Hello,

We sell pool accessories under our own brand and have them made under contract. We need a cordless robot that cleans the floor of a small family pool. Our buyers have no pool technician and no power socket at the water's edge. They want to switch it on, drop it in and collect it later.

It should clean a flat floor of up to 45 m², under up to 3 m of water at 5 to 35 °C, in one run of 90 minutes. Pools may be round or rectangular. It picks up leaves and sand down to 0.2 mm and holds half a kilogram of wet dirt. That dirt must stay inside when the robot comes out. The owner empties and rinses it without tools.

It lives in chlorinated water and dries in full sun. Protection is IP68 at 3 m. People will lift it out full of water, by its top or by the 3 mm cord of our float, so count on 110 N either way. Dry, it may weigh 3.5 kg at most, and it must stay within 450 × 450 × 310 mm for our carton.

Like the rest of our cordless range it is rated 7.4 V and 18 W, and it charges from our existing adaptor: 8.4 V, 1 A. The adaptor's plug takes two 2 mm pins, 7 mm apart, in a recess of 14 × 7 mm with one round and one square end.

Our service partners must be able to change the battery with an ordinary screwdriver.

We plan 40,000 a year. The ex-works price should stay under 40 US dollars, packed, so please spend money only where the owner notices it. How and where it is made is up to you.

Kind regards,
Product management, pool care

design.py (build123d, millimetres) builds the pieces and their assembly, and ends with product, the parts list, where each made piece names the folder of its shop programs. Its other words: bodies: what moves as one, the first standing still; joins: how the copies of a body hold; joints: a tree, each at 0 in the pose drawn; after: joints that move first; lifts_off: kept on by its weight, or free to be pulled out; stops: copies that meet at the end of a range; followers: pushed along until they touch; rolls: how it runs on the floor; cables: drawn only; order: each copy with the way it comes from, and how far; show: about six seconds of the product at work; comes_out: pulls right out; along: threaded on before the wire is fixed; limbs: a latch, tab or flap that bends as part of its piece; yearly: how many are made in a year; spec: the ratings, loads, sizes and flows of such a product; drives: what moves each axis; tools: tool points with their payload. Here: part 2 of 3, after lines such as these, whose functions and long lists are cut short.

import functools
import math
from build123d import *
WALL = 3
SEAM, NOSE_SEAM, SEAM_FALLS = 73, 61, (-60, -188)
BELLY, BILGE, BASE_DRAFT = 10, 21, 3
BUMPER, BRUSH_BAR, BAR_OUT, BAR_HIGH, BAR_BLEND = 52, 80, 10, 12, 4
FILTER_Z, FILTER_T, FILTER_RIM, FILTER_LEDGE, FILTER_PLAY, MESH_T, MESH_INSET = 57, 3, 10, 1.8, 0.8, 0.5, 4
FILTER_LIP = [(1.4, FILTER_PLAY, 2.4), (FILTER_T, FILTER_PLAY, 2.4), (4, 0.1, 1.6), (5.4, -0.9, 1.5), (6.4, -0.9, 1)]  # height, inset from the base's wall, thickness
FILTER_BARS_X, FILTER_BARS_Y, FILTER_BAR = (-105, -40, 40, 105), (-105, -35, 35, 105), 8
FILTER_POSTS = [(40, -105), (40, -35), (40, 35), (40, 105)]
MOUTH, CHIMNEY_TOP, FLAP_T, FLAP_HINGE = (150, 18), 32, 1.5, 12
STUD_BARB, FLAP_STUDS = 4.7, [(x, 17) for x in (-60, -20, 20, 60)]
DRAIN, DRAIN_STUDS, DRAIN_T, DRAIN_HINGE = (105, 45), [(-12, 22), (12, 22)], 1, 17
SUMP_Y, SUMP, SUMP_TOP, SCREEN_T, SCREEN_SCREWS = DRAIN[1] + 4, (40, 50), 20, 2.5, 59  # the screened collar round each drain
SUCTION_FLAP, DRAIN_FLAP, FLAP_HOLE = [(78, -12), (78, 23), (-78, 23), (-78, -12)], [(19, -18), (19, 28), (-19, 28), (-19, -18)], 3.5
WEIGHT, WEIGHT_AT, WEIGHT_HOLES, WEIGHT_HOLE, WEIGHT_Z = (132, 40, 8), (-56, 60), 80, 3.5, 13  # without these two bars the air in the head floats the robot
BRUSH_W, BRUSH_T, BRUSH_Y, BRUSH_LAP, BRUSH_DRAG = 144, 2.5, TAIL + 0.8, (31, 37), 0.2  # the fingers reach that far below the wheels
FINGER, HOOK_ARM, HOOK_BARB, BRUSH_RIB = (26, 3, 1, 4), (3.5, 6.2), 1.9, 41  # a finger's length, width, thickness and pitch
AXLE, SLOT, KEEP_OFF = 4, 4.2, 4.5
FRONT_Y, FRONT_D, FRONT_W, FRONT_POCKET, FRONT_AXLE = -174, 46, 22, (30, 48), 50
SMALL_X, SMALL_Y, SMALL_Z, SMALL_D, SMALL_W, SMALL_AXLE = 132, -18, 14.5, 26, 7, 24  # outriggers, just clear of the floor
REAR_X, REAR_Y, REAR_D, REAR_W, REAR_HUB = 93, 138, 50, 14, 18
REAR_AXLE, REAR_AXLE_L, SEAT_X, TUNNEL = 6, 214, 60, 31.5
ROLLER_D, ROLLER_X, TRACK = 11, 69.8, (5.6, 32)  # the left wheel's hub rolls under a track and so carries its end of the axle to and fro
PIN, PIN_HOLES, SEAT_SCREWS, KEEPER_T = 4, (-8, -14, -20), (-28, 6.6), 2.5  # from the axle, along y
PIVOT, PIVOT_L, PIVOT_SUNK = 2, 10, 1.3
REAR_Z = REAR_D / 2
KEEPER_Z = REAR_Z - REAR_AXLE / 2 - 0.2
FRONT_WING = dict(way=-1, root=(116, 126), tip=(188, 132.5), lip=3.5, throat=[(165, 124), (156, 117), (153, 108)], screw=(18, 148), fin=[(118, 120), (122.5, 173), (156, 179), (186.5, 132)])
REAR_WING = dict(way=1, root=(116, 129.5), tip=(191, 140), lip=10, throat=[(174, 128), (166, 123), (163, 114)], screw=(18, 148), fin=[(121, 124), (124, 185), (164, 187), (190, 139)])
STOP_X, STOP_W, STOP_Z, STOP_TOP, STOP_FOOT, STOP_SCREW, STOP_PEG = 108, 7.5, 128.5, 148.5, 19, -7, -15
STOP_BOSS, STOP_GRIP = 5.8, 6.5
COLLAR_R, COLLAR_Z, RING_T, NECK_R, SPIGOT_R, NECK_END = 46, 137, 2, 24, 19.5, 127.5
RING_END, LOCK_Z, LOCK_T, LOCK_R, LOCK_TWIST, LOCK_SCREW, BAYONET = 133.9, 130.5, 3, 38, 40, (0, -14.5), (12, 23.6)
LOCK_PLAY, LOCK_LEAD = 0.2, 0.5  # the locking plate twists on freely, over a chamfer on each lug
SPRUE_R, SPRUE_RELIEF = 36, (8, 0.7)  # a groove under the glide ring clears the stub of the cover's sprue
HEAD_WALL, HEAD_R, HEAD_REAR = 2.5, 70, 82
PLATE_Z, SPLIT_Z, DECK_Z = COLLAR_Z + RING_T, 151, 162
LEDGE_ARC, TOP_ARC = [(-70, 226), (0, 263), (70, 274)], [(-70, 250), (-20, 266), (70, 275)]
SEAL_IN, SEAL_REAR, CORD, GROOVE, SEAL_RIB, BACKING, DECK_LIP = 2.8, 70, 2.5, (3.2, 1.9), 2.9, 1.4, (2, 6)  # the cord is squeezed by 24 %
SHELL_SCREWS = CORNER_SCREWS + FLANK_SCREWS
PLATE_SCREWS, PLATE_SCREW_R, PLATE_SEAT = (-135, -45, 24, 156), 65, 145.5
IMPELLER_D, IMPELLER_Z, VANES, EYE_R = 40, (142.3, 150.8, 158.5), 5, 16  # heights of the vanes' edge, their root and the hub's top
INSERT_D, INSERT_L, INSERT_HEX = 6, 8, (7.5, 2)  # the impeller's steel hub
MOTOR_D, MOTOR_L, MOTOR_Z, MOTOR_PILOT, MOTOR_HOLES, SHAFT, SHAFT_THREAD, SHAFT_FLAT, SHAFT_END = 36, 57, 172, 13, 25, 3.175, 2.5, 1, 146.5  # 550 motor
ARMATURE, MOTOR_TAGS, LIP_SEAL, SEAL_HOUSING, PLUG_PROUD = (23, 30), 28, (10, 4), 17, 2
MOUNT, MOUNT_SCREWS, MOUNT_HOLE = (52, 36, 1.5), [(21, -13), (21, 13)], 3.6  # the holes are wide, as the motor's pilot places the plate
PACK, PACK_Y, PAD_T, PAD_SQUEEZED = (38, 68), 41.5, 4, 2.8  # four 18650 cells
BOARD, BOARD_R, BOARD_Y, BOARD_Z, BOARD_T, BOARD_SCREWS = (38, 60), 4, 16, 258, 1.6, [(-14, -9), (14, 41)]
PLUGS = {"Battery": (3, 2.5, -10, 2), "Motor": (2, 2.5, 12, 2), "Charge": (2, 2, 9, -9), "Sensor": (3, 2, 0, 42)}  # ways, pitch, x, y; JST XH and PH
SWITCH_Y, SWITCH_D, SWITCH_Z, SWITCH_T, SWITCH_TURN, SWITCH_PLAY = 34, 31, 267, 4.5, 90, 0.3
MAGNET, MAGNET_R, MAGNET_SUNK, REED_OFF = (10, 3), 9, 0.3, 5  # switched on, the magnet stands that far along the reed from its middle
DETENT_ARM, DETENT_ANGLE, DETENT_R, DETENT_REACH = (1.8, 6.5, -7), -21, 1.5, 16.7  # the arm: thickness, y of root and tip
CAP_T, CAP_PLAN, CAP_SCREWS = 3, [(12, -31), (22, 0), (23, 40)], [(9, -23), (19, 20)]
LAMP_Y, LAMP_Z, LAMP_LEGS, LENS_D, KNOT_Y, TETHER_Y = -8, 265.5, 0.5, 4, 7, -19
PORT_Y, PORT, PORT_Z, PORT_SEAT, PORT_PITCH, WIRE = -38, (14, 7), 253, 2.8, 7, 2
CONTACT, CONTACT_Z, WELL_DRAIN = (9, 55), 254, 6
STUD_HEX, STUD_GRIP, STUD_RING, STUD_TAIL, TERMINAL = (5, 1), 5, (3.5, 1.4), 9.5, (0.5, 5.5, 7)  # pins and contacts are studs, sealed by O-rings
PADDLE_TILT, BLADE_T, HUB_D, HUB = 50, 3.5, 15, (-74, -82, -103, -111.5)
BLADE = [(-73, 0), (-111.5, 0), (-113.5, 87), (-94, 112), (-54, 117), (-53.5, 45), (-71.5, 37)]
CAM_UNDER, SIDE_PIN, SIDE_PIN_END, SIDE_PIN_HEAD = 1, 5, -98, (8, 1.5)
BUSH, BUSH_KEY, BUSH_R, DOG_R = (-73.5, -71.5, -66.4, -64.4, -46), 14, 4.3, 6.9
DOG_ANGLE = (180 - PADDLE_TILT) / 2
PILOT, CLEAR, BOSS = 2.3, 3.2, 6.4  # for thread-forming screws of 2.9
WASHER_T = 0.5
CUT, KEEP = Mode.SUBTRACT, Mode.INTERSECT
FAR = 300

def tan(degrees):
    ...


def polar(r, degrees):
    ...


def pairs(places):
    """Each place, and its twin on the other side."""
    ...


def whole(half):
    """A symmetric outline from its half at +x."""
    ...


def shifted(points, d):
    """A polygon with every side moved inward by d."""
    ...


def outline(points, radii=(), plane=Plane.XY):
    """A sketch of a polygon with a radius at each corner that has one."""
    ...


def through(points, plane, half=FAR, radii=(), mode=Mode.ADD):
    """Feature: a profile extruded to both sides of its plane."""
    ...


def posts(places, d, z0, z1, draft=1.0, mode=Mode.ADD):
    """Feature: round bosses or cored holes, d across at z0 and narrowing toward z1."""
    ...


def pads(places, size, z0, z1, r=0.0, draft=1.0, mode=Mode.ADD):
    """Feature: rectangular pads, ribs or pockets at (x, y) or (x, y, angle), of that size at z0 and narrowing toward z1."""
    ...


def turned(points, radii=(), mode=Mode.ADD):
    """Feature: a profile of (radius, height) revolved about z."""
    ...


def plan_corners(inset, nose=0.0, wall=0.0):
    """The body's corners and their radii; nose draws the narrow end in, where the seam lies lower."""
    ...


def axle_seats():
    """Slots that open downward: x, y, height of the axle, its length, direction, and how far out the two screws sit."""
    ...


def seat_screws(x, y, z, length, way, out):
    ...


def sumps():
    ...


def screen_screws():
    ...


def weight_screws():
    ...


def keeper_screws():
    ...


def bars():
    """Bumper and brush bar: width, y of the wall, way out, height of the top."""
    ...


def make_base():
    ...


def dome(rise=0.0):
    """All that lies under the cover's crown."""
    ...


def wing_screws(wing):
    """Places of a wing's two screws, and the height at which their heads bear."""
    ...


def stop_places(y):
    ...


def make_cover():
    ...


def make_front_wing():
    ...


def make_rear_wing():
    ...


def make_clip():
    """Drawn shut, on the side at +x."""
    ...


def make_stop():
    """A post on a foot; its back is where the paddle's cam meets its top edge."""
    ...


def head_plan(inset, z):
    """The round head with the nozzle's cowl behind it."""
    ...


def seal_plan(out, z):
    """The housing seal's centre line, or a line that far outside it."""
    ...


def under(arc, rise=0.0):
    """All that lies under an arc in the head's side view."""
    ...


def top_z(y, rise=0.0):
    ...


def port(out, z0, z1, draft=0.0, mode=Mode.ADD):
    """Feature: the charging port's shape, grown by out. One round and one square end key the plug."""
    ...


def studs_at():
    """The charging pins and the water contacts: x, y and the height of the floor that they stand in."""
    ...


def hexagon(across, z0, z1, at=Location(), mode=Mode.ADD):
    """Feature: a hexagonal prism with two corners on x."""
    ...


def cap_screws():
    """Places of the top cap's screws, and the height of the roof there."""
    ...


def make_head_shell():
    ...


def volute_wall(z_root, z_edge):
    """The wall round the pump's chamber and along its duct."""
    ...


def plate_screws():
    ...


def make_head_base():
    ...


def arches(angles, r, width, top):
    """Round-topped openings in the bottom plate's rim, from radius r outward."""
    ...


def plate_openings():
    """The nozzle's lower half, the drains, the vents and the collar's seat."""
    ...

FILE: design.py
@functools.cache
def make_bottom_plate():
    floor, screws = PLATE_Z + HEAD_WALL, [s[:2] for s in plate_screws()]
    with BuildPart() as room:
        loft([head_plan(HEAD_WALL + 1.9, floor), head_plan(HEAD_WALL + 0.7, floor + 1.5), head_plan(HEAD_WALL + 0.2, SPLIT_Z + 1)], ruled=True)
        add(volute_wall(floor - 1, SPLIT_Z + 2), mode=CUT)
        posts(screws, 11, floor - 1, SPLIT_Z + 2, mode=CUT)
    shoulder, guard, bore = LOCK_Z + LOCK_T + LOCK_PLAY, NECK_END + 2.5, EYE_R
    with BuildPart() as neck:
        pads([(0, 0)], (2 * BAYONET[1], BAYONET[0]), LOCK_Z, NECK_END, draft=0)
        chamfer(neck.edges().filter_by(Axis.X).group_by(Axis.Z)[-1], LOCK_LEAD)
        posts([(0, 0)], 2 * BAYONET[1], LOCK_Z, NECK_END, 0, KEEP)
        turned([(0, NECK_END), (SPIGOT_R - 0.5, NECK_END), (SPIGOT_R - 0.06, NECK_END + 0.5), (SPIGOT_R, shoulder), (NECK_R - 0.6, shoulder), (NECK_R - 0.05, shoulder + 0.6), (NECK_R, PLATE_Z), (0, PLATE_Z)])
    with BuildPart() as eye:
        turned([(0, NECK_END - 1), (bore, NECK_END - 1), (bore, guard), (bore + 0.15, floor + 1), (0, floor + 1)])
        turned([(bore + 2.6, shoulder + 2), (NECK_R - HEAD_WALL, shoulder + 2), (NECK_R - HEAD_WALL + 0.15, floor + 1), (bore + 2.45, floor + 1)])
        pads([(0, 0, 45), (0, 0, -45)], (2 * SPIGOT_R, 2.5), guard, NECK_END, draft=0, mode=CUT)
        posts([LOCK_SCREW], BOSS + 0.4, NECK_END, NECK_END + 9.5, mode=CUT)
        posts([LOCK_SCREW], PILOT, NECK_END - 1, NECK_END + 7.8, 0)
    with BuildPart() as p:
        loft([head_plan(3.2, PLATE_Z), head_plan(0.7, PLATE_Z + 3), head_plan(0.3, SPLIT_Z)], ruled=True)
        revolve(Pos(0, 0, SPLIT_Z) * outline([(BUSH[1] + 0.2, 0), (BUSH[1] + 0.2, -9.4), (2.6 - HEAD_R, -10.4), (2.6 - HEAD_R, 0)]), Axis((0, 0, SPLIT_Z), (1, 0, 0)), 180)  # the collar's boss
        add(room.part, mode=CUT)
        posts(screws, 6.6, PLATE_Z - 1, PLATE_SEAT, mode=CUT)
        add(arches(PLATE_SCREWS, PLATE_SCREW_R, 8.6, PLATE_SEAT - 0.2), mode=CUT)
        posts(screws, BOSS + 0.4, SPLIT_Z + 1, SPLIT_Z - 2, 0, CUT)
        posts(screws, CLEAR, PLATE_SEAT - 1, SPLIT_Z, 0, CUT)
        add(plate_openings(), mode=CUT)
        # neck with its bayonet lugs, and the guarded eye
        add(neck.part)
        add(eye.part, mode=CUT)
    return p.part


def on_shaft(z0, z1, mode=CUT):
    """Feature: the bore for the shaft's end and its flat."""
    with BuildSketch(Plane.XY.offset(z0)) as s:
        Circle(SHAFT_THREAD / 2 + 0.03)
        with Locations((SHAFT_FLAT + 0.03, 0)):
            Rectangle(2, 4, align=(Align.MIN, Align.CENTER), mode=CUT)
    add(Solid.extrude(s.sketch.face(), (0, 0, z1 - z0)), mode=mode)


@functools.cache
def make_impeller_hub():
    """The nut clamps it on the shaft's shoulder, at z = 0; its hexagon drives the plastic."""
    across, high = INSERT_HEX
    with BuildPart() as p:
        posts([(0, 0)], INSERT_D, 0, -INSERT_L, 0)
        hexagon(across, (-INSERT_L - high) / 2, (high - INSERT_L) / 2)
        on_shaft(-INSERT_L, 0)
    return p.part


def make_impeller():
    """The hub's top is z = 0. It turns clockwise, seen from above; the vanes trail at 22 degrees to the rim."""
    edge, root = (z - IMPELLER_Z[2] for z in IMPELLER_Z[:2])
    with BuildPart() as vane:
        for z, thick in ((root + 1, 1.9), (edge, 1.6)):
            with BuildSketch(Plane.XY.offset(z)):
                SlotArc(Edge.make_three_point_arc(polar(11, 0), polar(14.5, 37), polar(IMPELLER_D / 2 - 1.1, 71)), thick)
        loft(ruled=True)
    with BuildPart() as p:
        posts([(0, 0)], IMPELLER_D, root, root + 2, 0)
        posts([(0, 0)], INSERT_HEX[0] + 4, root + 2, -1)
        add([Rot(0, 0, k * 360 / VANES) * vane.part for k in range(VANES)])
        posts([(0, 0)], INSERT_D, 0, -INSERT_L, 0, CUT)
        add(make_impeller_hub(), mode=CUT)
    return p.part


def make_housing_seal():
    """A round cord, moulded as one ring."""
    path = seal_plan(0, 0).face().outer_wire()
    with BuildPart() as p:
        with BuildSketch(Plane(path @ 0, z_dir=path % 0)):
            Circle(CORD / 2)
        sweep(path=path)
    return p.part


def make_motor_plate():
    with BuildPart() as p:
        with BuildSketch():
            RectangleRounded(*MOUNT[:2], 4)
            Circle(MOTOR_PILOT / 2 + 0.05, mode=CUT)
            with Locations(*pairs([(MOTOR_HOLES / 2, 0)])):
                Circle(CLEAR / 2, mode=CUT)
            with Locations(*pairs(MOUNT_SCREWS)):
                Circle(MOUNT_HOLE / 2, mode=CUT)
        extrude(amount=MOUNT[2])
    return p.part


def make_battery_pad():
    with BuildPart() as p:
        pads([(0, 0)], (PACK[0] - 6, PACK[0] - 6), 0, PAD_T, 6, 0)
    return p.part


def board_place(x, y):
    """Where a point of the head lies on the board, which hangs with its parts downward."""
    return -x, y - BOARD_Y


def make_board():
    with BuildPart() as p:
        pads([(0, 0)], BOARD, 0, BOARD_T, BOARD_R, 0)
        posts([board_place(*s) for s in BOARD_SCREWS], CLEAR, 0, BOARD_T, 0, CUT)
    return p.part


def tether(grow, rise):
    """The port cap's strap and its anchor, up to that height over the roof."""
    with BuildPart() as p:
        pads([(0, TETHER_Y - 7)], (4 + grow, 14), 250, 280, draft=0)
        pads([(0, TETHER_Y)], (8 + grow, 3 + grow), 250, 280, 1, 0)
        add(under(TOP_ARC, rise), mode=KEEP)
    return p.part


def make_top_cap():
    boss_z = SWITCH_Z + SWITCH_T + SWITCH_PLAY
    with BuildPart() as p:
        loft([outline(shifted(whole(CAP_PLAN), d), (2, 90, 3, 3, 90, 2), Plane.XY.offset(z)) for z, d in ((255, -0.5), (282, 0.5))], ruled=True)
        add(under(TOP_ARC, CAP_T), mode=KEEP)
        fillet(p.faces().filter_by(GeomType.CYLINDER).sort_by(SortBy.AREA)[-1].edges(), 1)
        add([under(TOP_ARC), tether(0.4, 1.4)], mode=CUT)
        posts([(0, SWITCH_Y)], 9, top_z(SWITCH_Y) + 1, boss_z)
        posts([(0, SWITCH_Y)], 4.2, boss_z, boss_z + 3, 0, CUT)
        for x, y, z in cap_screws():
            posts([(x, y)], 4.6, z + 1.6, 285, 0, CUT)
            posts([(x, y)], 2.5, 250, 285, 0, CUT)
        posts([(0, LAMP_Y)], LENS_D + 0.4, 250, 285, 0, CUT)
        posts([(0, KNOT_Y)], 3.5, 250, 285, 0, CUT)  # for the float's cord
    return p.part


def make_port_cap():
    front = PORT_Y - 8
    with BuildPart() as p:
        extrude(outline(whole([(7.5, front), (10.5, CAP_PLAN[0][1] - 0.8)]), (2, 1, 1, 2), Plane.XY.offset(250)), 20)
        add(under(TOP_ARC, 2.2), mode=KEEP)
        add(tether(0, 1.3))
        add(under(TOP_ARC), mode=CUT)
        pads([(0, front + 1.2)], (5, 2), top_z(front) + 1, top_z(front) + 4.5, 0.8)  # pull tab
        port(0.3, top_z(PORT_Y) + 1.3, PORT_Z + PORT_SEAT + 0.2, 0.5)
        port(0.2, PORT_Z + PORT_SEAT + 0.2, PORT_Z + 0.4)
        pads([(0, PORT_Y)], (PORT[0] - 3, PORT[1] - 3.4), PORT_Z, PORT_Z + 6.6, 1.5, 0.5, CUT)
    return p.part


def make_switch_wheel():
    """Knob toward +y, magnet toward -y; two ribs meet the shell's peg. At +x the rim is cut free as a spring that clicks into a notch at both ends."""
    r, cored, (thick, root, tip) = SWITCH_D / 2, SWITCH_T - 1.6, DETENT_ARM
    with BuildPart() as slot:
        posts([(0, 0)], 2 * (r - thick), 0, SWITCH_T, 0)
        pads([(r, (root + tip) / 2)], (9, root - tip), 0, SWITCH_T, draft=0, mode=KEEP)
        pads([(r, tip - 0.6)], (9, 1.2), 0, SWITCH_T, draft=0)
    with BuildPart() as p:
        turned([(2.1, 0), (4.2, 0), (4.3, cored), (r - thick - 0.1, cored), (r - thick, 0), (r, 0), (r - 0.05, SWITCH_T), (2.1, SWITCH_T)])
        for s in (1, -1):
            with Locations(Rot(0, 0, 90 + s * SWITCH_TURN / 2) * Pos(8.4, s * 2.25, cored / 2)):
                Box(12, 1.5, cored)
        extrude(outline([(9.5, -10.8), (12.8, -6.5), (12.8, 6.5), (9.5, 10.8)]), cored)
        posts([(0, -MAGNET_R)], MAGNET[0] + 2.8, cored, 0, 0)
        posts([(0, -MAGNET_R)], MAGNET[0] + 0.2, 0, MAGNET[1] + MAGNET_SUNK, 0, CUT)
        with Locations((0, -MAGNET_R)), PolarLocations(MAGNET[0] / 2 + 0.48, 6):  # crush ribs grip the magnet
            Cylinder(0.6, MAGNET[1] + MAGNET_SUNK, align=(Align.CENTER, Align.CENTER, Align.MIN))
        posts([polar(DETENT_REACH - DETENT_R, DETENT_ANGLE)], 2 * DETENT_R, 0, SWITCH_T, 0)
        add(slot.part, mode=CUT)
        pads([(0, r - 2.4)], (3, 4.4), SWITCH_T, SWITCH_T + 6, 1)
    return p.part


def make_lens():
    """Leads the lamp's light through roof and top cap."""
    with BuildPart() as p:
        turned([(0, -1.5), (3.5, -1.5), (3.5, 0), (LENS_D / 2, 0), (LENS_D / 2 - 0.08, 5.5), (0, 5.5)], (0, 0, 0, 0, 0.8))
    return p.part


def stud(d, high, tip):
    """A stud whose hexagon lies flush in the shell, at z = 0, with an M2 tail below and a round end of that size above."""
    with BuildPart() as p:
        turned([(0, -STUD_TAIL), (WIRE / 2 - 0.25, -STUD_TAIL), (WIRE / 2, 0.25 - STUD_TAIL), (WIRE / 2, 0), (0, 0)])
        hexagon(STUD_HEX[0], -STUD_HEX[1], 0)
        turned([(0, 0), (d / 2, 0), (d / 2, high), (0, high)], (0, 0, tip))
    return p.part


def make_water_contact():
    return stud(3.8, 1.3, 0.5)


def make_charging_pin():
    return stud(WIRE, 6, 0.6)


# ================================================================ paddle and swivel
def along_x(points, radii=(), mode=Mode.ADD):
    """Feature: a profile of (x, radius) revolved about x."""
    revolve(outline(points, radii), Axis.X, mode=mode)


def sector(r0, r1, a0, a1, x0, x1, mode=Mode.ADD):
    """Feature: part of a ring about x, between two angles from +y."""
    revolve(Rot(a0, 0, 0) * outline([(x0, r0), (x1, r0), (x1, r1), (x0, r1)]), Axis.X, a1 - a0, mode=mode)


def make_paddle():
    inner, step, end, tip = HUB
    with BuildPart() as socket:  # two dogs in it meet the collar's
        along_x([(inner + 1, 0), (inner + 1, DOG_R + 0.3), (step + 1, DOG_R + 0.2), (step + 1, 0)])
        for a in (0, 180):
            sector(BUSH_R + 0.25, DOG_R + 1, a + PADDLE_TILT + DOG_ANGLE / 2, a + 180 - DOG_ANGLE / 2, step, inner - 0.5, CUT)
    with BuildPart() as p:
        through(BLADE, Plane.XZ, BLADE_T / 2, radii=(0, 0, 22, 30, 8, 3, 2))
        fillet(p.edges().filter_by(lambda e: abs(abs(e.center().Y) - BLADE_T / 2) < 0.01 and e.center().Z > 1), 1.2)
        along_x([(inner, 0), (inner, HUB_D / 2 + 1.8), (step, HUB_D / 2 + 1.8), (step - 1, HUB_D / 2), (end, HUB_D / 2), (end - 0.2, 0)], (0, 0.5, 1, 0, 0.5))
        pads([(inner + 2, 0)], (4, 10), -1, HUB_D / 2 + 3, draft=0, mode=CUT)
        loft([outline([(end + 1, -CAM_UNDER + d), (tip - 0.2 + d, -CAM_UNDER + d), (tip - 0.2 + d, 3 - d), (end + 1, 3 - d)], plane=Plane.XZ.offset(-y)) for y, d in ((-6.5, 0.1), (0, 0), (8, 0.12))], ruled=True)  # cam
        add(socket.part, mode=CUT)
        bore = SIDE_PIN / 2 - 0.035
        along_x([(step + 1, 0), (step + 1, bore + 0.4), (step + 0.3, bore), (SIDE_PIN_END, bore), (SIDE_PIN_END, 0)], mode=CUT)
    return p.part


def make_side_pin():
    """Its knurled end is pressed home in the paddle; the origin is under its head."""
    r, long, (head, high) = SIDE_PIN / 2, BUSH[4] + 0.3 - SIDE_PIN_END, SIDE_PIN_HEAD
    with BuildPart() as p:
        turned([(0, -long), (r - 0.4, -long), (r, 0.8 - long), (r, 0), (head / 2, 0), (head / 2, high), (0, high)], (0, 0, 0, 0, 0.3, 0.6))
    return p.part


def make_collar():
    """The paddle's long bearing: its square lies in the head's wall, and two dogs inside the paddle's hub end the swing."""
    face, wall_out, wall_in, back, end = BUSH
    nose, bore = HUB[1] + 1.4, SIDE_PIN / 2 + 0.1
    with BuildPart() as p:
        along_x([(nose, 0), (nose, BUSH_R), (face, BUSH_R), (face, 10), (wall_out, 10), (wall_out, 0)], (0, 0, 0, 0.8))
        for a in (0, 180):
            sector(BUSH_R - 1, DOG_R, a - DOG_ANGLE / 2, a + DOG_ANGLE / 2, nose, face)
        extrude(outline([polar(BUSH_KEY / 2 - 0.05, a) for a in (0, 90, 180, 270)], plane=Plane.YZ.offset(wall_out)), wall_in - wall_out)
        along_x([(wall_in, 0), (wall_in, 8), (back, 8), (back, BUSH_R), (end, BUSH_R), (end, 0)])
        along_x([(nose, 0), (nose, bore), (end - 0.4, bore + 0.06), (end, bore + 0.4), (end, 0)], mode=CUT)
    return p.part


def make_glide_ring():
    """A U section that straddles the cover's collar, whose top is z = 0."""
    bore, low, half, deep = NECK_R + 0.3, RING_END - COLLAR_Z, SPRUE_RELIEF[0] / 2, SPRUE_RELIEF[1]
    with BuildPart() as p:
        turned([(bore, low), (bore + RING_T - 0.05, low), (bore + RING_T, 0), (COLLAR_R + 0.3, 0), (COLLAR_R + 0.35, -2), (COLLAR_R + 2.3, -2), (COLLAR_R + 2.2, RING_T), (bore + 0.6, RING_T), (bore + 0.05, RING_T - 0.6)])
        turned([(SPRUE_R - half - deep, 0), (SPRUE_R + half + deep, 0), (SPRUE_R + half, deep), (SPRUE_R - half, deep)], mode=CUT)
    return p.part


def make_locking_plate():
    """Drawn locked; its underside is z = 0."""
    bore, tab = SPIGOT_R + 0.2, NECK_END - LOCK_Z
    with BuildPart() as p:
        posts([(0, 0)], 2 * LOCK_R, LOCK_T, 0, 0)
        pads([(0, LOCK_SCREW[1] - 1.8)], (10, 12.4), 0, tab - 2.5, 2)
        pads(pairs([(LOCK_R - 4.5, 0)]), (8, 2.2), 0, -7, 0.8)  # finger grips
        posts([(0, 0)], 2 * bore + 0.1, LOCK_T, tab, 0.5, CUT)
        pads([(0, 0, LOCK_TWIST)], (2 * BAYONET[1] + 1, BAYONET[0] + 1), 0, LOCK_T + 1, 0.5, 0, CUT)
        posts([LOCK_SCREW], CLEAR, 0, tab - 3, 0, CUT)
    return p.part


# ================================================================ wheels, filter, flaps, brush
def make_front_wheel_half():
    """Two make the hollow wheel; the peg of each enters the socket of the other."""
    r, side, wall, bore = FRONT_D / 2, FRONT_W / 2, 2.2, AXLE / 2 + 0.12
    with BuildPart() as room:
        turned([(4.1, -1), (r - wall + 0.05, -1), (r - wall - 0.15, side - wall), (4.3, side - wall)], (0, 0, 8.2))
        posts(pairs([(13, 0)]), 4.4, side, 0, mode=CUT)
    with BuildPart() as p:
        turned([(bore, 0), (r, 0), (r - 0.2, side), (4.6, side), (4.2, side + 3.3), (bore + 0.14, side + 3.3)], (0, 0, 10.5))
        add(room.part, mode=CUT)
        posts([(13, 0)], 1.9, 0, -2.5, 0)
        posts([(-13, 0)], 2, 0, 3, 0, CUT)
    return p.part


def make_small_wheel():
    r, bore, hub = SMALL_D / 2, AXLE / 2 + 0.15, SMALL_W / 2
    half = [(bore, hub), (4, hub), (4.5, 2), (r, 2)]
    with BuildPart() as p:
        turned([*half, *[(x, -z) for x, z in reversed(half)]], (0, 0, 0, 1.9, 1.9))
    return p.part


def make_rear_wheel():
    """The hub runs on toward -z, the robot's middle, and ends in the roller."""
    r, bore, hub, side, roller, end = REAR_D / 2, REAR_AXLE / 2 + 0.12, REAR_HUB / 2, REAR_W / 2, ROLLER_D / 2, ROLLER_X - REAR_X
    rim = [(roller + 0.16, 1.2), (r - 2.7, 1.2), (r - 2.5, side), (r - 0.3, side)]
    with BuildPart() as p:
        turned([(bore + 0.1, hub), (roller, hub), *rim, (r, 0), *[(x, -z) for x, z in reversed(rim)], (roller - 0.07, end), (bore + 0.22, end), (bore, 0)], (0, 0, 0, 0, 0, 1.2, 0, 1.2))
        for z in (side - 1, 1 - side):
            pads([(*polar(14, a), a) for a in range(0, 360, 60)], (18.6, 1.7), 0, z)
    return p.part


def make_rear_axle():
    end, r = REAR_AXLE_L / 2, REAR_AXLE / 2
    with BuildPart() as p:
        along_x([(-end, 0), (-end, r - 0.5), (0.5 - end, r), (end - 0.5, r), (end, r - 0.5), (end, 0)])
        posts([(-SEAT_X, 0)], PIVOT + 0.1, -r, r, 0, CUT)
    return p.part


def make_axle_keeper():
    """Closes a rear axle seat from below; its top is z = 0."""
    with BuildPart() as p:
        pads([(0, sum(SEAT_SCREWS) / 2)], (11, SEAT_SCREWS[1] - SEAT_SCREWS[0] + 10), 0, -KEEPER_T, 4, 0)
        posts([(0, y) for y in SEAT_SCREWS], CLEAR, 0, -KEEPER_T, 0, CUT)
        posts([(0, y) for y in PIN_HOLES], PIN + 0.15, 0, -KEEPER_T, 0, CUT)
        pads([(0, y) for y in PIN_HOLES], (PIN + 1.2, 1.6), 0, -KEEPER_T, draft=0, mode=CUT)  # keyways for the pin's barbs
        posts([(0, 0)], PIVOT + 0.1, 0, -PIVOT_SUNK, 0, CUT)
    return p.part


def make_locking_pin():
    """Its split tip springs open over the base's floor; both sides of the barbs are ramps."""
    r, grip = PIN / 2, TUNNEL + WALL - KEEPER_Z + KEEPER_T
    with BuildPart() as p:
        turned([(0, grip + 2.8), (r - 0.3, grip + 2.8), (r, grip + 1.8), (r, 0), (3.5, 0), (3.5, -1.5), (1.8, -2), (1.8, -5), (2.8, -6), (2.8, -7.2), (0, -7.2)])
        through(whole([(r - 0.25, grip - 0.35), (r + 0.45, grip + 0.65), (r + 0.45, grip + 0.9), (r - 0.5, grip + 2.7)]), Plane.XZ, 0.6)
        through(whole([(0.75, grip - 5.7), (0.75, grip + 3)]), Plane.XZ, PIN, radii=(0.6, 0, 0, 0.6), mode=CUT)
    return p.part


def make_trim_weight():
    with BuildPart() as p:
        pads([(0, 0)], WEIGHT[:2], 0, WEIGHT[2], draft=0)
        posts(pairs([(WEIGHT_HOLES / 2, 0)]), WEIGHT_HOLE, 0, WEIGHT[2], 0, CUT)
    return p.part


def filter_corners(inset):
    """The filter's outline, that far inside the base's wall."""
    return plan_corners((SEAM - FILTER_Z) * tan(BASE_DRAFT), (NOSE_SEAM - SEAM) * tan(BASE_DRAFT), WALL + inset)


def make_filter_mesh():
    with BuildPart() as p:
        extrude(outline(*filter_corners(MESH_INSET)), MESH_T)
    return p.part


@functools.cache
def make_filter_frame():
    """A rim and ribbed bars over the mesh, whose underside is z = 0. Posts reach up to the cover, which takes the suction."""
    with BuildPart() as props:
        pads([(x, y, a) for x, y in pairs(FILTER_POSTS) for a in (0, 90)], (10, 2.9), FILTER_T - 1, COLLAR_Z - FILTER_Z, draft=0.5)
        add(Pos(0, 0, -FILTER_Z) * dome(-WALL * 1.05 - 0.5), mode=KEEP)
    with BuildPart() as rebate:  # for the seal's foot
        z, inset, thick = FILTER_LIP[0]
        pads([(0, 0)], (2 * FAR, 2 * FAR), z, FILTER_T, draft=0)
        extrude(outline(*filter_corners(inset + thick)), FILTER_T, mode=CUT)
    with BuildPart() as grid:
        for width, high in ((FILTER_BAR, FILTER_T), (2.2, FILTER_T + 9)):
            pads([(x, 0) for x in FILTER_BARS_X], (width, 2 * FAR), 0, high)
            pads([(0, y) for y in FILTER_BARS_Y], (2 * FAR, width), 0, high)
        loft([outline(*filter_corners(FILTER_RIM - d), Plane.XY.offset(z)) for z, d in ((-1, 1), (FILTER_T + 10, 0.6))], ruled=True, mode=KEEP)
    with BuildPart() as p:
        extrude(outline(*filter_corners(FILTER_PLAY)), FILTER_T)
        extrude(outline(*filter_corners(FILTER_RIM)), FILTER_T, mode=CUT)
        add([grid.part, props.part])
        add([make_filter_mesh(), rebate.part], mode=CUT)
    return p.part


def make_filter_seal():
    """A soft lip in a rebate of the frame's rim, which leans on the base's wall all round."""
    with BuildPart() as p:
        loft([outline(*filter_corners(inset), Plane.XY.offset(z)) for z, inset, thick in FILTER_LIP], ruled=True)
        loft([outline(*filter_corners(inset + thick), Plane.XY.offset(z)) for z, inset, thick in FILTER_LIP], ruled=True, mode=CUT)
    return p.part


def make_drain_mesh():
    with BuildPart() as p:
        pads([(0, 0)], SUMP, 0, MESH_T, 3, 0)
    return p.part


def make_drain_screen():
    """A frame with one bar over the mesh, whose underside is z = 0."""
    with BuildPart() as p:
        pads([(0, 0)], (SUMP[0] + 4, SCREEN_SCREWS + 8), 0, SCREEN_T, 5, 0)
        pads([(0, s * SUMP[1] / 4) for s in (1, -1)], (SUMP[0] - 5, SUMP[1] / 2 - 4), 0, SCREEN_T, 2, 0, CUT)
        posts([(0, s * SCREEN_SCREWS / 2) for s in (1, -1)], CLEAR, 0, SCREEN_T, 0, CUT)
        add(make_drain_mesh(), mode=CUT)
    return p.part


def studs(places, z, way):
    """Feature: barbed studs that are pulled through the base's wall."""
    neck = z + way * (WALL + 0.02)
    posts(places, FLAP_HOLE - 0.04, z, neck, 0)
    posts(places, STUD_BARB, neck, neck + way * 3.5, 20)


def make_suction_flap():
    with BuildPart() as p:
        extrude(outline(SUCTION_FLAP, [3] * 4), FLAP_T)
        studs(FLAP_STUDS, 0, -1)
    return p.part


def make_drain_flap():
    with BuildPart() as p:
        extrude(outline(DRAIN_FLAP, [3] * 4), DRAIN_T)
        studs(DRAIN_STUDS, DRAIN_T, 1)
    return p.part


@functools.cache
def make_brush():
    """The blade's carrier, drawn flat, with y as its height over the floor. Two tongues place it in the bar's slots, and two squeeze hooks hold it."""
    top, (thick, deep) = bars()[1][3], HOOK_ARM
    shoulder, hook = top - BAR_HIGH - 0.2, BRUSH_BAR / 2 - 2.9
    root, inner = shoulder - 16, hook - thick
    arm = [(inner, root), (hook, root), (hook, top + 0.2), (hook + HOOK_BARB, top + 0.2), (hook + HOOK_BARB, top + 1), (hook - 1.2, top + 7), (inner, top + 7)]
    tongue = (1.8, inner - 3.2)
    with BuildPart() as ribs:
        through([(BRUSH_RIB, 1), (BRUSH_RIB, deep), (top - 3, deep), (top - 1, BRUSH_T), (top - 1, 1)], Plane.YZ)
        pads(pairs([(tongue[0] + 1.5, shoulder), (tongue[1] - 1.5, shoulder)]), (2, 50), 1, deep + 1, mode=KEEP)
        pads([(0, BRUSH_RIB)], (BRUSH_W - 6, 2), 1, deep + 1.8)
    with BuildPart() as p:
        with BuildSketch():
            add(outline(whole([(BRUSH_W / 2, BRUSH_LAP[0]), (BRUSH_W / 2, 44), (hook + 8, shoulder)]), (0, 6, 3, 3, 6, 0)))
            with Locations(*pairs([(hook - thick / 2 - 0.6, shoulder)])):
                RectangleRounded(thick + 5.2, 26, 1.5, mode=CUT)
            with Locations(*pairs([(sum(tongue) / 2, top - BAR_HIGH / 2 - 1)])):
                RectangleRounded(tongue[1] - tongue[0], BAR_HIGH + 1, 0.5)
        extrude(amount=BRUSH_T)
        pads([(0, sum(BRUSH_LAP) / 2 - 0.5)], (BRUSH_W + 2, BRUSH_LAP[1] - BRUSH_LAP[0] + 1), 0, BRUSH_T / 2, draft=0, mode=CUT)
        for s in (1, -1):
            loft([outline(shifted([(s * x, y) for x, y in arm], d), plane=Plane.XY.offset(z)) for z, d in ((0, 0), (deep, 0.1))], ruled=True)
        add(ribs.part)
    return p.part


def make_brush_blade():
    """Soft fingers on a strip that is moulded into the carrier's rebate."""
    length, width, thick, pitch = FINGER
    count = BRUSH_W // pitch
    with BuildPart() as p:
        through([(length, 0), (BRUSH_LAP[1], 0), (BRUSH_LAP[1], BRUSH_T / 2), (BRUSH_LAP[0], BRUSH_T / 2), (BRUSH_LAP[0], BRUSH_T), (length + 2, BRUSH_T), (length, thick)], Plane.YZ, BRUSH_W / 2)
        pads([((k - (count - 1) / 2) * pitch, (length - BRUSH_DRAG) / 2) for k in range(count)], (width, length + BRUSH_DRAG), 0, thick, draft=0)
    return p.part


# ================================================================ bought
def screw_shape(d, length, head, high):
    """A thread-forming pan-head screw; its origin is under the head."""
    with BuildPart() as p:
        turned([(0, -length), (d * 0.1, -length), (d / 2, d * 0.8 - length), (d / 2, 0), (head / 2, 0), (head / 2, high * 0.55), (head * 0.33, high), (0, high)])
        pads([(0, 0, 0), (0, 0, 90)], (d, d * 0.24), high, high * 0.35, draft=0, mode=CUT)
    return p.part


def make_screw():
    return screw_shape(2.9, 9.5, 5.5, 2.4)


def make_long_screw():
    return screw_shape(2.9, 13, 5.5, 2.4)


def make_cap_screw():
    return screw_shape(2.2, 9.5, 4.2, 1.83)

def make_board_screw():
    return screw_shape(2.9, 8, 5.5, 2.4)


def make_weight_screw():
    return screw_shape(2.9, 16, 5.5, 2.4)


def make_flange_screw():
    with BuildPart() as p:
        add(screw_shape(2.9, 9.5, 5.5, 2.35))
        posts([(0, 0)], 7.5, 0, 0.7, 0)
    return p.part


def make_motor_screw():
    with BuildPart() as p:
        turned([(0, -6), (1.15, -6), (1.5, -5.65), (1.5, 0), (2.8, 0), (2.8, 1.1), (1.6, 2.4), (0, 2.4)])
        pads([(0, 0, 0), (0, 0, 90)], (3, 0.7), 2.4, 0.9, draft=0, mode=CUT)
    return p.part


def dowel(d, length):
    with BuildPart() as p:
        turned([(0, 0), (0.4 * d, 0), (d / 2, d / 10), (d / 2, length - d / 10), (0.4 * d, length), (0, length)])
    return p.part


def make_pivot_pin():
    return dowel(PIVOT, PIVOT_L)


def make_front_axle():
    return dowel(AXLE, FRONT_AXLE)


def make_small_axle():
    return dowel(AXLE, SMALL_AXLE)


def make_retainer():
    with BuildPart() as p:
        posts([(0, 0)], 12, 0, 1.3, 0)
        posts([(0, 0)], REAR_AXLE - 0.04, 0, 1.3, 0, CUT)
    return p.part


def make_stud_ring():
    with BuildPart() as p:
        Torus(1.5, 0.5)
    return p.part


def make_ring_terminal():
    """Its barrel is bent down, toward +y."""
    thick, reach, low = TERMINAL
    with BuildPart() as p:
        posts([(0, 0)], 4.5, 0, -thick, 0)
        pads([(0, reach / 2 + 0.6)], (2, reach + 1.2), 0, -thick, draft=0)
        pads([(0, reach + 0.95)], (2, thick), 0, -low / 2, draft=0)
        posts([(0, reach)], 2.5, 0.5 - low / 2, -low, 0)
        posts([(0, 0)], WIRE + 0.2, 0, -thick, 0, CUT)
        posts([(0, reach)], 1.2, -low, -low / 2, 0, CUT)
    return p.part


def make_magnet():
    r, high = MAGNET[0] / 2, MAGNET[1]
    with BuildPart() as p:
        turned([(0, 0), (r - 0.15, 0), (r, 0.2), (r, high - 0.2), (r - 0.15, high), (0, high)])
    return p.part


def make_lip_seal():
    r, high = LIP_SEAL[0] / 2, LIP_SEAL[1]
    with BuildPart() as p:
        turned([(r, 0), (r, high), (2.2, high), (SHAFT / 2 - 0.1, 1), (2, 0.3), (2.8, 0.6), (3, high - 1.2), (r - 1, high - 1.2), (r - 1, 0)])
    return p.part


def make_motor():
    """Face on z = 0, pilot below it, two solder tags on top."""
    r = MOTOR_D / 2
    with BuildPart() as p:
        turned([(1.62, -4), (MOTOR_PILOT / 2, -4), (MOTOR_PILOT / 2, 0), (r, 0), (r, MOTOR_L), (MOTOR_PILOT / 2, MOTOR_L), (MOTOR_PILOT / 2, MOTOR_L + 4), (1.62, MOTOR_L + 4)], (0, 0.8, 0, 1.5, 1, 0, 0.8))
        turned([(0, 0), (6, 0), (6, 7), (ARMATURE[0] / 2 + 0.5, 7), (ARMATURE[0] / 2 + 0.5, MOTOR_L - 3), (0, MOTOR_L - 3)], mode=CUT)
        pads(pairs([(MOTOR_TAGS / 2, 0)]), (0.6, 4), MOTOR_L, MOTOR_L + 5, draft=0)
        posts(pairs([(MOTOR_HOLES / 2, 0)]), 3, 0, 6, 0, CUT)
    return p.part


def make_motor_rotor():
    """Shaft, armature and commutator; the shaft ends in a shoulder, a flat and an M2.5 thread."""
    end, shoulder, thread = SHAFT_END - MOTOR_Z, IMPELLER_Z[2] - MOTOR_Z, SHAFT_THREAD / 2
    with BuildPart() as p:
        turned([(0, end), (thread - 0.3, end), (thread, end + 0.3), (thread, shoulder), (SHAFT / 2, shoulder), (SHAFT / 2, 0.2), (3, 0.2), (3, 11), (ARMATURE[0] / 2, 11),
                (ARMATURE[0] / 2, 11 + ARMATURE[1]), (4, 11 + ARMATURE[1]), (4, MOTOR_L - 3.2), (SHAFT / 2, MOTOR_L - 3.2), (SHAFT / 2, MOTOR_L + 5), (0, MOTOR_L + 5)])
        pads([(SHAFT_FLAT + 1, 0)], (2, 4), end, shoulder, draft=0, mode=CUT)
    return p.part


def lock_nut(d, across, high, collar):
    with BuildPart() as p:
        hexagon(across, 0, high)
        turned([(0, high), (across / 2 - 0.15, high), (across / 2 - 0.15, high + collar * 0.6), (across * 0.4, high + collar), (0, high + collar)])
        posts([(0, 0)], d, 0, high + collar, 0, CUT)
    return p.part


def make_impeller_nut():
    return lock_nut(SHAFT_THREAD, 5, 2, 0.75)


def make_stud_nut():
    return lock_nut(WIRE, 4, 1.6, 0.6)


def make_lock_washer():
    with BuildPart() as p:
        posts([(0, 0)], 7, 0, WASHER_T, 0)
        posts([(0, 0)], CLEAR, 0, WASHER_T, 0, CUT)
    return p.part


def make_battery():
    with BuildPart() as p:
        pads([(0, 0)], (PACK[0], PACK[0]), 0, PACK[1], 9.4, 0)
        fillet(p.edges().group_by(Axis.Z)[0] + p.edges().group_by(Axis.Z)[-1], 1)
    return p.part


def make_lamp():
    with BuildPart() as p:
        turned([(0, 0), (1.9, 0), (1.9, 1), (1.5, 1), (1.5, 5.16), (0, 5.16)], (0, 0, 0, 0, 1.45))
        pads(pairs([(1.25, 0)]), (0.5, 0.5), 0, -LAMP_LEGS, draft=0)  # the legs are drawn only as far as the board
    return p.part


def plug_size(name):
    """Length, width and height of a JST header."""
    ways, pitch = PLUGS[name][:2]
    return ((ways - 1) * pitch + 4.9, 5.75, 7) if pitch == 2.5 else ((ways - 1) * pitch + 3.9, 4.5, 6)


def socket(name):
    """A header on the board, open at the top, with a slot for the plug's key."""
    length, width, high = plug_size(name)
    with BuildPart() as p:
        pads([(0, 0)], (length, width), 0, high, draft=0)
        pads([(0, 0)], (length - 1.4, width - 1.4), 1.8, high, draft=0, mode=CUT)
        pads([(0, width / 2)], (1.6, 2), 2.5, high, draft=0, mode=CUT)
    return p.part


def plug(name):
    length, width, high = plug_size(name)
    with BuildPart() as p:
        pads([(0, 0)], (length - 1.36, width - 1.36), 1.8, high, draft=0)
        pads([(0, 0)], (length, width - 1), high, high + PLUG_PROUD, draft=0)
        pads([(0, width / 2 - 0.5)], (1.4, 1), 3, high, draft=0)
    return p.part


def make_battery_socket():
    return socket("Battery")


def make_battery_plug():
    return plug("Battery")


def make_motor_socket():
    return socket("Motor")


def make_motor_plug():
    return plug("Motor")


def make_charge_socket():
    return socket("Charge")


def make_charge_plug():
    return plug("Charge")


def make_sensor_socket():
    return socket("Sensor")


def make_sensor_plug():
    return plug("Sensor")


# ================================================================ assembly
UPWARD, ACROSS, HALF_TURN = Rot(180, 0, 0), Rot(0, 90, 0), Rot(0, 0, 180)
PARTS_Z = BOARD_Z - BOARD_T
PACK_Z = DECK_Z + PAD_SQUEEZED
ROOF_Z = DECK_Z - HEAD_WALL
PADDLE_AT = Pos(0, 0, SPLIT_Z) * Rot(-PADDLE_TILT, 0, 0)
SWITCH_AT = Pos(0, SWITCH_Y, SWITCH_Z) * Rot(0, 0, SWITCH_TURN / 2)
BRUSH_AT = Pos(0, BRUSH_Y, 0) * HALF_TURN * Rot(90, 0, 0)
STOP_AT = Pos(-STOP_X, 0, STOP_Z)
PLUG_AT = {name: Pos(x, y, PARTS_Z) * Rot(0, 180, 0) for name, (_, _, x, y) in PLUGS.items()}


def from_below(places, z):
    return [Pos(x, y, z) * UPWARD for x, y in places]


def from_above(places, z):
    return [Pos(x, y, z) for x, y in places]


if __name__ == "__main__":
    clip, stop, half, small_wheel, rear_wheel, small_axle = make_clip(), make_stop(), make_front_wheel_half(), make_small_wheel(), make_rear_wheel(), make_small_axle()
    screw, long_screw, cap_screw, flange_screw, motor_screw, retainer = make_screw(), make_long_screw(), make_cap_screw(), make_flange_screw(), make_motor_screw(), make_retainer()
    keeper, lock_washer, weight, drain_flap, contact, charging_pin = make_axle_keeper(), make_lock_washer(), make_trim_weight(), make_drain_flap(), make_water_contact(), make_charging_pin()
    weight_screw, board_screw, screen, drain_mesh, stud_ring, terminal, stud_nut = make_weight_screw(), make_board_screw(), make_drain_screen(), make_drain_mesh(), make_stud_ring(), make_ring_terminal(), make_stud_nut()
    assembly = Compound(children=[
        Location() * make_base(),  # Base-1
        Pos(0, 0, CHIMNEY_TOP) * make_suction_flap(),  # Suction flap-1
        *[at * drain_flap for at in from_above(pairs([DRAIN]), BELLY - DRAIN_T)],  # Drain flap
        *[at * screen for at in from_above(sumps(), SUMP_TOP)],  # Drain screen
        *[at * drain_mesh for at in from_above(sumps(), SUMP_TOP)],  # Drain mesh
        *[at * screw for at in from_above(screen_screws(), SUMP_TOP + SCREEN_T)],  # Screen screw
        *[Pos(0, y, WEIGHT_Z) * weight for y in WEIGHT_AT],  # Trim weight
        *[at * weight_screw for at in from_below(weight_screws(), WEIGHT_Z)],  # Weight screw
        Pos(0, FRONT_Y, FRONT_D / 2) * ACROSS * half,  # Front wheel half-1
        Pos(0, FRONT_Y, FRONT_D / 2) * Rot(0, -90, 0) * half,  # Front wheel half-2
        Pos(-FRONT_AXLE / 2, FRONT_Y, FRONT_D / 2) * ACROSS * make_front_axle(),  # Front axle-1
        *[Pos(s * SMALL_X, SMALL_Y, SMALL_Z) * ACROSS * small_wheel for s in (1, -1)],  # Small wheel
        *[Pos(s * SMALL_X - SMALL_AXLE / 2, SMALL_Y, SMALL_Z) * ACROSS * small_axle for s in (1, -1)],  # Small axle
        *[at * flange_screw for seat in axle_seats() for at in from_below(seat_screws(*seat), seat[2] - SLOT / 2)],  # Axle screw
        Pos(0, REAR_Y, REAR_Z) * make_rear_axle(),  # Rear axle-1
        *[Pos(s * REAR_X, REAR_Y, REAR_Z) * Rot(0, s * 90, 0) * rear_wheel for s in (1, -1)],  # Rear wheel
        *[Pos(s * x, REAR_Y, REAR_Z) * Rot(0, s * k * 90, 0) * retainer for x, k in ((ROLLER_X - 0.3, -1), (REAR_X + REAR_HUB / 2 + 0.3, 1)) for s in (1, -1)],  # Retainer
        *[at * keeper for at in from_above(pairs([(SEAT_X, REAR_Y)]), KEEPER_Z)],  # Axle keeper
        *[at * screw for at in from_below(keeper_screws(), KEEPER_Z - KEEPER_T)],  # Keeper screw
        Pos(SEAT_X, REAR_Y + PIN_HOLES[-1], KEEPER_Z - KEEPER_T) * make_locking_pin(),  # Locking pin-1
        Pos(-SEAT_X, REAR_Y, KEEPER_Z - PIVOT_SUNK) * make_pivot_pin(),  # Pivot pin-1
        BRUSH_AT * make_brush(),  # Brush-1
        BRUSH_AT * make_brush_blade(),  # Brush blade-1
        Location() * clip,  # Clip-1
        HALF_TURN * clip,  # Clip-2
        Pos(0, 0, FILTER_Z) * make_filter_frame(),  # Filter frame-1
        Pos(0, 0, FILTER_Z) * make_filter_mesh(),  # Filter mesh-1
        Pos(0, 0, FILTER_Z) * make_filter_seal(),  # Filter seal-1
        Location() * make_cover(),  # Cover-1
        Location() * make_front_wing(),  # Front wing-1
        Location() * make_rear_wing(),  # Rear wing-1
        *[at * long_screw for wing in (FRONT_WING, REAR_WING) for at in from_below(*wing_screws(wing))],  # Wing screw
        STOP_AT * stop,  # Head stop-1
        HALF_TURN * STOP_AT * stop,  # Head stop-2
        *[at * flange_screw for at in from_below(stop_places(STOP_SCREW), STOP_Z - STOP_GRIP)],  # Stop screw
        Pos(0, 0, COLLAR_Z) * make_glide_ring(),  # Glide ring-1
        Pos(0, 0, LOCK_Z) * make_locking_plate(),  # Locking plate-1
        Pos(*LOCK_SCREW, NECK_END - 2.5) * UPWARD * screw,  # Lock screw-1
        Location() * make_bottom_plate(),  # Bottom plate-1
        *[at * long_screw for at in from_below([s[:2] for s in plate_screws()], PLATE_SEAT)],  # Plate screw
        Location() * make_head_base(),  # Head base-1
        Pos(0, 0, DECK_Z) * make_lip_seal(),  # Lip seal-1
        Pos(0, 0, IMPELLER_Z[2]) * make_impeller(),  # Impeller-1
        Pos(0, 0, IMPELLER_Z[2]) * make_impeller_hub(),  # Impeller hub-1
        Pos(0, 0, IMPELLER_Z[2] - INSERT_L) * UPWARD * make_impeller_nut(),  # Impeller nut-1
        Pos(0, 0, MOTOR_Z) * make_motor(),  # Motor-1
        Pos(0, 0, MOTOR_Z) * make_motor_rotor(),  # Motor rotor-1
        Pos(0, 0, MOTOR_Z - MOUNT[2]) * make_motor_plate(),  # Motor plate-1
        *[at * lock_washer for at in from_below(pairs([(MOTOR_HOLES / 2, 0)]), MOTOR_Z - MOUNT[2])],  # Lock washer
        *[at * motor_screw for at in from_below(pairs([(MOTOR_HOLES / 2, 0)]), MOTOR_Z - MOUNT[2] - WASHER_T)],  # Motor screw
        *[at * screw for at in from_above(pairs(MOUNT_SCREWS), MOTOR_Z)],  # Mount screw
        Pos(0, PACK_Y, DECK_Z) * make_battery_pad(),  # Battery pad-1
        Pos(0, PACK_Y, PACK_Z) * make_battery(),  # Battery-1
        Pos(0, 0, DECK_Z - GROOVE[1] + CORD / 2) * make_housing_seal(),  # Housing seal-1
        Location() * make_head_shell(),  # Head shell-1
        *[at * long_screw for at in from_below(pairs(SHELL_SCREWS), ROOF_Z - BACKING)],  # Shell screw
        Pos(0, BOARD_Y, BOARD_Z) * Rot(0, 180, 0) * make_board(),  # Board-1
        *[at * board_screw for at in from_below(BOARD_SCREWS, PARTS_Z)],  # Board screw
        Pos(0, LAMP_Y, BOARD_Z + LAMP_LEGS) * make_lamp(),  # Lamp-1
        Pos(0, LAMP_Y, LAMP_Z) * make_lens(),  # Lens-1
        PLUG_AT["Battery"] * make_battery_socket(),  # Battery socket-1
        PLUG_AT["Battery"] * make_battery_plug(),  # Battery plug-1
        PLUG_AT["Motor"] * make_motor_socket(),  # Motor socket-1
        PLUG_AT["Motor"] * make_motor_plug(),  # Motor plug-1
        PLUG_AT["Charge"] * make_charge_socket(),  # Charge socket-1
        PLUG_AT["Charge"] * make_charge_plug(),  # Charge plug-1
        PLUG_AT["Sensor"] * make_sensor_socket(),  # Sensor socket-1
        PLUG_AT["Sensor"] * make_sensor_plug(),  # Sensor plug-1
        *[at * Rot(0, 0, 90) * contact for at in from_above(pairs([CONTACT]), CONTACT_Z)],  # Water contact
        *[at * Rot(0, 0, 90) * charging_pin for at in from_above(pairs([(PORT_PITCH / 2, PORT_Y)]), PORT_Z)],  # Charging pin
        *[Pos(x, y, z - STUD_HEX[1] - STUD_RING[1] / 2) * stud_ring for x, y, z in studs_at()],  # Stud ring
        *[Pos(x, y, z - STUD_GRIP) * Rot(0, 0, 180 * (y > 0)) * terminal for x, y, z in studs_at()],  # Ring terminal
        *[Pos(x, y, z - STUD_GRIP - TERMINAL[0]) * UPWARD * stud_nut for x, y, z in studs_at()],  # Stud nut
        SWITCH_AT * make_switch_wheel(),  # Switch wheel-1
        SWITCH_AT * Pos(0, -MAGNET_R, MAGNET_SUNK) * make_magnet(),  # Magnet-1
        Location() * make_port_cap(),  # Port cap-1
        Location() * make_top_cap(),  # Top cap-1
        *[Pos(x, y, z + 1.6) * cap_screw for x, y, z in cap_screws()],  # Cap screw
        Pos(0, 0, SPLIT_Z) * make_collar(),  # Collar-1
        Pos(BUSH[4] + 0.3, 0, SPLIT_Z) * ACROSS * make_side_pin(),  # Side pin-1
        PADDLE_AT * make_paddle(),  # Paddle-1
    ])


def copies(name, count, first=1):
    return [f"{name}-{k}" for k in range(first, first + count)]


def made(name, material, finish, **more):
    return {name: {"folder": name.lower().replace(" ", "_"), "material": material, "finish": finish, **more}}


def stainless(bought, *names, **more):
    return {name: {"bought": bought, "material": "stainless steel 316", "finish": "stainless steel", **more} for name in names}


def put(names, way=(0, 0, 1), travel=30, **more):
    return {"put": [names] if isinstance(names, str) else names, "from": list(way), "travel": travel, **more}


def hinge(name, on, at, axis, **more):
    return {"name": name, "type": "hinge", "on": on, "moves": name, "at": list(at), "axis": list(axis), **more}


def lead(plug_name, way, d, colour, *points):
    """A wire from one way of a plug, through points of (x, y, z, direction)."""
    ways, pitch, x, y = PLUGS[plug_name]
    start = [x + (way - (ways - 1) / 2) * pitch, y, PARTS_Z - plug_size(plug_name)[2] - PLUG_PROUD]
    return {"d": d, "finish": f"{colour} plastic", "through": [["head", start, [0, 0, -1]], *[["head", list(p[:3]), list(p[3])] for p in points]]}


def service_loop(x, low=174):
    """Spare wire in the bay in front of the motor, so that the plugs go in before the shell is closed."""
    return [(x, -3, 239.5, FORE), (x, -26, 239.5, FORE), (x, -35, 230, DOWN), (x, -35, low + 6, DOWN), (x, -29, low, AFT), (x, -23, low + 7, UP)]


def barrel(x, y, z):
    """Where a lead enters the ring terminal on a stud."""
    return x, y - math.copysign(TERMINAL[1], y), z - STUD_GRIP - TERMINAL[2], UP


UP, DOWN, FORE, AFT, LEFT, RIGHT = (0, 0, 1), (0, 0, -1), (0, -1, 0), (0, 1, 0), (1, 0, 0), (-1, 0, 0)
BLACK, ORANGE = "#262628 plastic", "#f7931e plastic"
MOTOR = "brushed DC motor 550, 7.4 V 18 W, 3000 rpm, stainless shaft stepped to a flat and an M2.5 end"
TAG_Z, CLIP_OPEN, TONGUE_LIFT = MOTOR_Z + MOTOR_L + 3, 93, 5
PLUG_NAMES = {name: f"JST {'XH' if pitch == 2.5 else 'PH'} {ways}-way" for name, (ways, pitch, _, _) in PLUGS.items()}
CLIPS = [("left", 1, "Clip-1"), ("right", -1, "Clip-2")]
WHEELS = {"front wheel": "Front wheel half-1", "left rear wheel": "Rear wheel-1", "right rear wheel": "Rear wheel-2"}

product = {
    "name": "Cordless pool floor cleaner",
    "yearly": 40000,
    "pieces": {
        **made("Base", "ASA", BLACK), **made("Cover", "ASA", BLACK), **made("Front wing", "ASA", BLACK), **made("Rear wing", "ASA", BLACK),
        **made("Clip", "acetal (POM)", ORANGE), **made("Head stop", "ASA", ORANGE),
        **made("Filter frame", "PP", "dark grey plastic"), **made("Filter mesh", "fabric", "white fabric"),  # nylon mesh of 180 um, drawn as a sheet
        **made("Filter seal", "TPE", "grey rubber"), **made("Drain screen", "PP", "dark grey plastic"), **made("Drain mesh", "fabric", "white fabric"),
        **made("Suction flap", "silicone", "grey rubber"), **made("Drain flap", "silicone", "black rubber"),
        **made("Trim weight", "stainless steel 316", "stainless steel"), **made("Brush", "PP", BLACK), **made("Brush blade", "TPE", "black rubber"),
        **made("Front wheel half", "ASA", ORANGE), **made("Small wheel", "acetal (POM)", ORANGE), **made("Rear wheel", "PP", ORANGE),
        **made("Rear axle", "stainless steel 316", "stainless steel"), **made("Axle keeper", "acetal (POM)", BLACK), **made("Locking pin", "acetal (POM)", ORANGE),
        **made("Glide ring", "acetal (POM)", "#8c8c90 plastic"), **made("Locking plate", "acetal (POM)", "white plastic"),
        **made("Bottom plate", "ASA", ORANGE), **made("Head base", "ASA", BLACK), **made("Head shell", "ASA", BLACK), **made("Top cap", "ASA", ORANGE),
        **made("Housing seal", "silicone", "red rubber"), **made("Impeller", "PP-GF30", "white plastic"), **made("Impeller hub", "sintered stainless steel", "stainless steel"),
        **made("Motor plate", "galvanised steel DX51D", "zinc steel"), **made("Battery pad", "foam", "black foam"), **made("Board", "FR4", "green"),
        **made("Switch wheel", "acetal (POM)", BLACK), **made("Port cap", "TPE", "black rubber"), **made("Lens", "PC", "clear"),
        **made("Water contact", "stainless steel 316", "stainless steel"), **made("Charging pin", "brass C260", "gold"),
        **made("Paddle", "PP", "#343436 plastic"), **made("Side pin", "stainless steel 316", "stainless steel"), **made("Collar", "acetal (POM)", "white plastic"),
        **stainless("TAPPING 2.9x9.5", "Keeper screw", "Lock screw", "Mount screw", "Screen screw"), **stainless("TAPPING 2.9x8", "Board screw"), **stainless("TAPPING 2.9x16", "Weight screw"),
        **stainless("TAPPING 2.9x13", "Shell screw", "Wing screw", "Plate screw"), **stainless("TAPPING 2.2x9.5", "Cap screw"), **stainless("ISO7045 M3x6", "Motor screw"),
        **stainless("DIN137 M3", "Lock washer"), **stainless("ISO10511 M2.5", "Impeller nut"), **stainless("ISO10511 M2", "Stud nut"),
        **stainless("DIN 968 collar-head tapping screw ST2.9 x 9.5, A4", "Axle screw", "Stop screw", grams=0.7, threads=[{"male": True, "d": 2.9, "pitch": -1.1, "from": [0, 0, 0], "to": [0, 0, -9.5]}]),
        **stainless("ISO2338 4x50", "Front axle"), **stainless("ISO2338 4x24", "Small axle"), **stainless("ISO2338 2x10", "Pivot pin"),
        **stainless("push-on retaining clip for a 6 mm shaft, A4", "Retainer", grams=0.3),
        "Magnet": {"bought": "ferrite disc magnet Y30, 10 x 3", "material": "ferrite", "finish": "dark grey", "grams": 1.2},  # it runs wet, and ferrite does not rust
        "Stud ring": {"bought": "ORING 2x1", "material": "rubber EPDM", "finish": "black rubber"},
        "Ring terminal": {"bought": "crimp ring terminal M2, bent 90 degrees, tinned", "material": "brass C260", "finish": "tin", "grams": 0.25},
        "Lamp": {"bought": "blue T-1 light-emitting diode, 3 V 20 mA, legs cropped", "material": "PC", "finish": "#3070ff plastic", "grams": 0.1},
        "Lip seal": {"bought": "spring-loaded shaft seal 3.175 x 10 x 4, FKM", "material": "rubber FKM", "finish": "brown rubber", "grams": 0.5},
        "Motor": {"bought": MOTOR, "material": "steel DC01", "finish": "zinc steel", "grams": 150,
                  "threads": [{"male": False, "d": 3, "pitch": 0.5, "from": [x, y, 0], "to": [x, y, 6]} for x, y in pairs([(MOTOR_HOLES / 2, 0)])]},
        "Motor rotor": {"bought": MOTOR, "material": "stainless steel 316", "finish": "stainless steel", "grams": 75,
                        "threads": [{"male": True, "d": SHAFT_THREAD, "pitch": 0.45, "from": [0, 0, IMPELLER_Z[1] + 1 - MOTOR_Z], "to": [0, 0, SHAFT_END - MOTOR_Z]}]},
        "Battery": {"bought": "lithium-ion battery pack 7.4 V 5000 mAh, four 18650 cells 2S2P, with protection board and thermistor", "material": "PVC", "finish": "#2060c0 plastic", "grams": 190},
        **{f"{name} socket": {"bought": f"{kind} header", "material": "PA6", "finish": "white plastic", "grams": 0.4} for name, kind in PLUG_NAMES.items()},
        **{f"{name} plug": {"bought": f"{kind} plug with crimp contacts", "material": "PA6", "finish": "white plastic", "grams": 0.3} for name, kind in PLUG_NAMES.items()},
    },
    "bodies": {
        "base": ["Base-1"],
        "front wheel": copies("Front wheel half", 2), "left small wheel": ["Small wheel-1"], "right small wheel": ["Small wheel-2"],
        "steering": ["Rear axle-1", *copies("Retainer", 4)], "left rear wheel": ["Rear wheel-1"], "right rear wheel": ["Rear wheel-2"],
        "left clip": ["Clip-1"], "right clip": ["Clip-2"],
        "cover": ["Cover-1", "Front wing-1", "Rear wing-1", *copies("Wing screw", 4), *copies("Head stop", 2), *copies("Stop screw", 2), "Glide ring-1"],
        "head": ["Head shell-1", "Head base-1", "Bottom plate-1", "Locking plate-1", "Lock screw-1", *copies("Plate screw", 4), "Lip seal-1", "Motor-1", "Motor plate-1",
                 *copies("Motor screw", 2), *copies("Lock washer", 2), *copies("Mount screw", 4), "Battery pad-1", "Battery-1", "Housing seal-1", *copies("Shell screw", 10), "Board-1", *copies("Board screw", 2),
                 "Lamp-1", "Lens-1", *[f"{name} {part}-1" for name in PLUGS for part in ("socket", "plug")], *copies("Water contact", 2), *copies("Charging pin", 2),
                 *copies("Stud ring", 4), *copies("Ring terminal", 4), *copies("Stud nut", 4), "Port cap-1", "Top cap-1", *copies("Cap screw", 4), "Collar-1"],
        "impeller": ["Motor rotor-1", "Impeller-1", "Impeller hub-1", "Impeller nut-1"], "paddle": ["Paddle-1", "Side pin-1"], "switch": ["Switch wheel-1", "Magnet-1"],
    },
    "joins": [
        *[[flap, "Base-1", "snap"] for flap in ("Suction flap-1", *copies("Drain flap", 2))],
        ["Front wheel half-1", "Front wheel half-2", "weld"],  # ultrasonic; drawn as welded, without its energy director
        *[[r, "Rear axle-1", "clamp"] for r in copies("Retainer", 4)],  # their teeth bite into the axle; drawn as plain rings
        ["Locking pin-1", "Base-1", "snap"],
        ["Brush-1", "Base-1", "snap"], ["Brush blade-1", "Brush-1", "overmould"],
        ["Filter frame-1", "Filter mesh-1", "overmould"], ["Filter seal-1", "Filter frame-1", "overmould"], ["Filter frame-1", "Base-1", "rests"],
        *[[f"Drain screen-{k}", f"Drain mesh-{k}", "overmould"] for k in (1, 2)], ["Impeller-1", "Impeller hub-1", "overmould"],
        ["Lip seal-1", "Head base-1", "press"], ["Battery pad-1", "Head base-1", "glue"],
        ["Lens-1", "Head shell-1", "glue"],
        ["Port cap-1", "Head shell-1", "press"], ["Lamp-1", "Board-1", "solder"],
        *[[f"{name} socket-1", "Board-1", "solder"] for name in PLUGS],
        *[[f"{name} plug-1", f"{name} socket-1", "press"] for name in PLUGS],  # held by their contacts and a friction latch
        ["Magnet-1", "Switch wheel-1", "press"],
        ["Side pin-1", "Paddle-1", "press"],
    ],
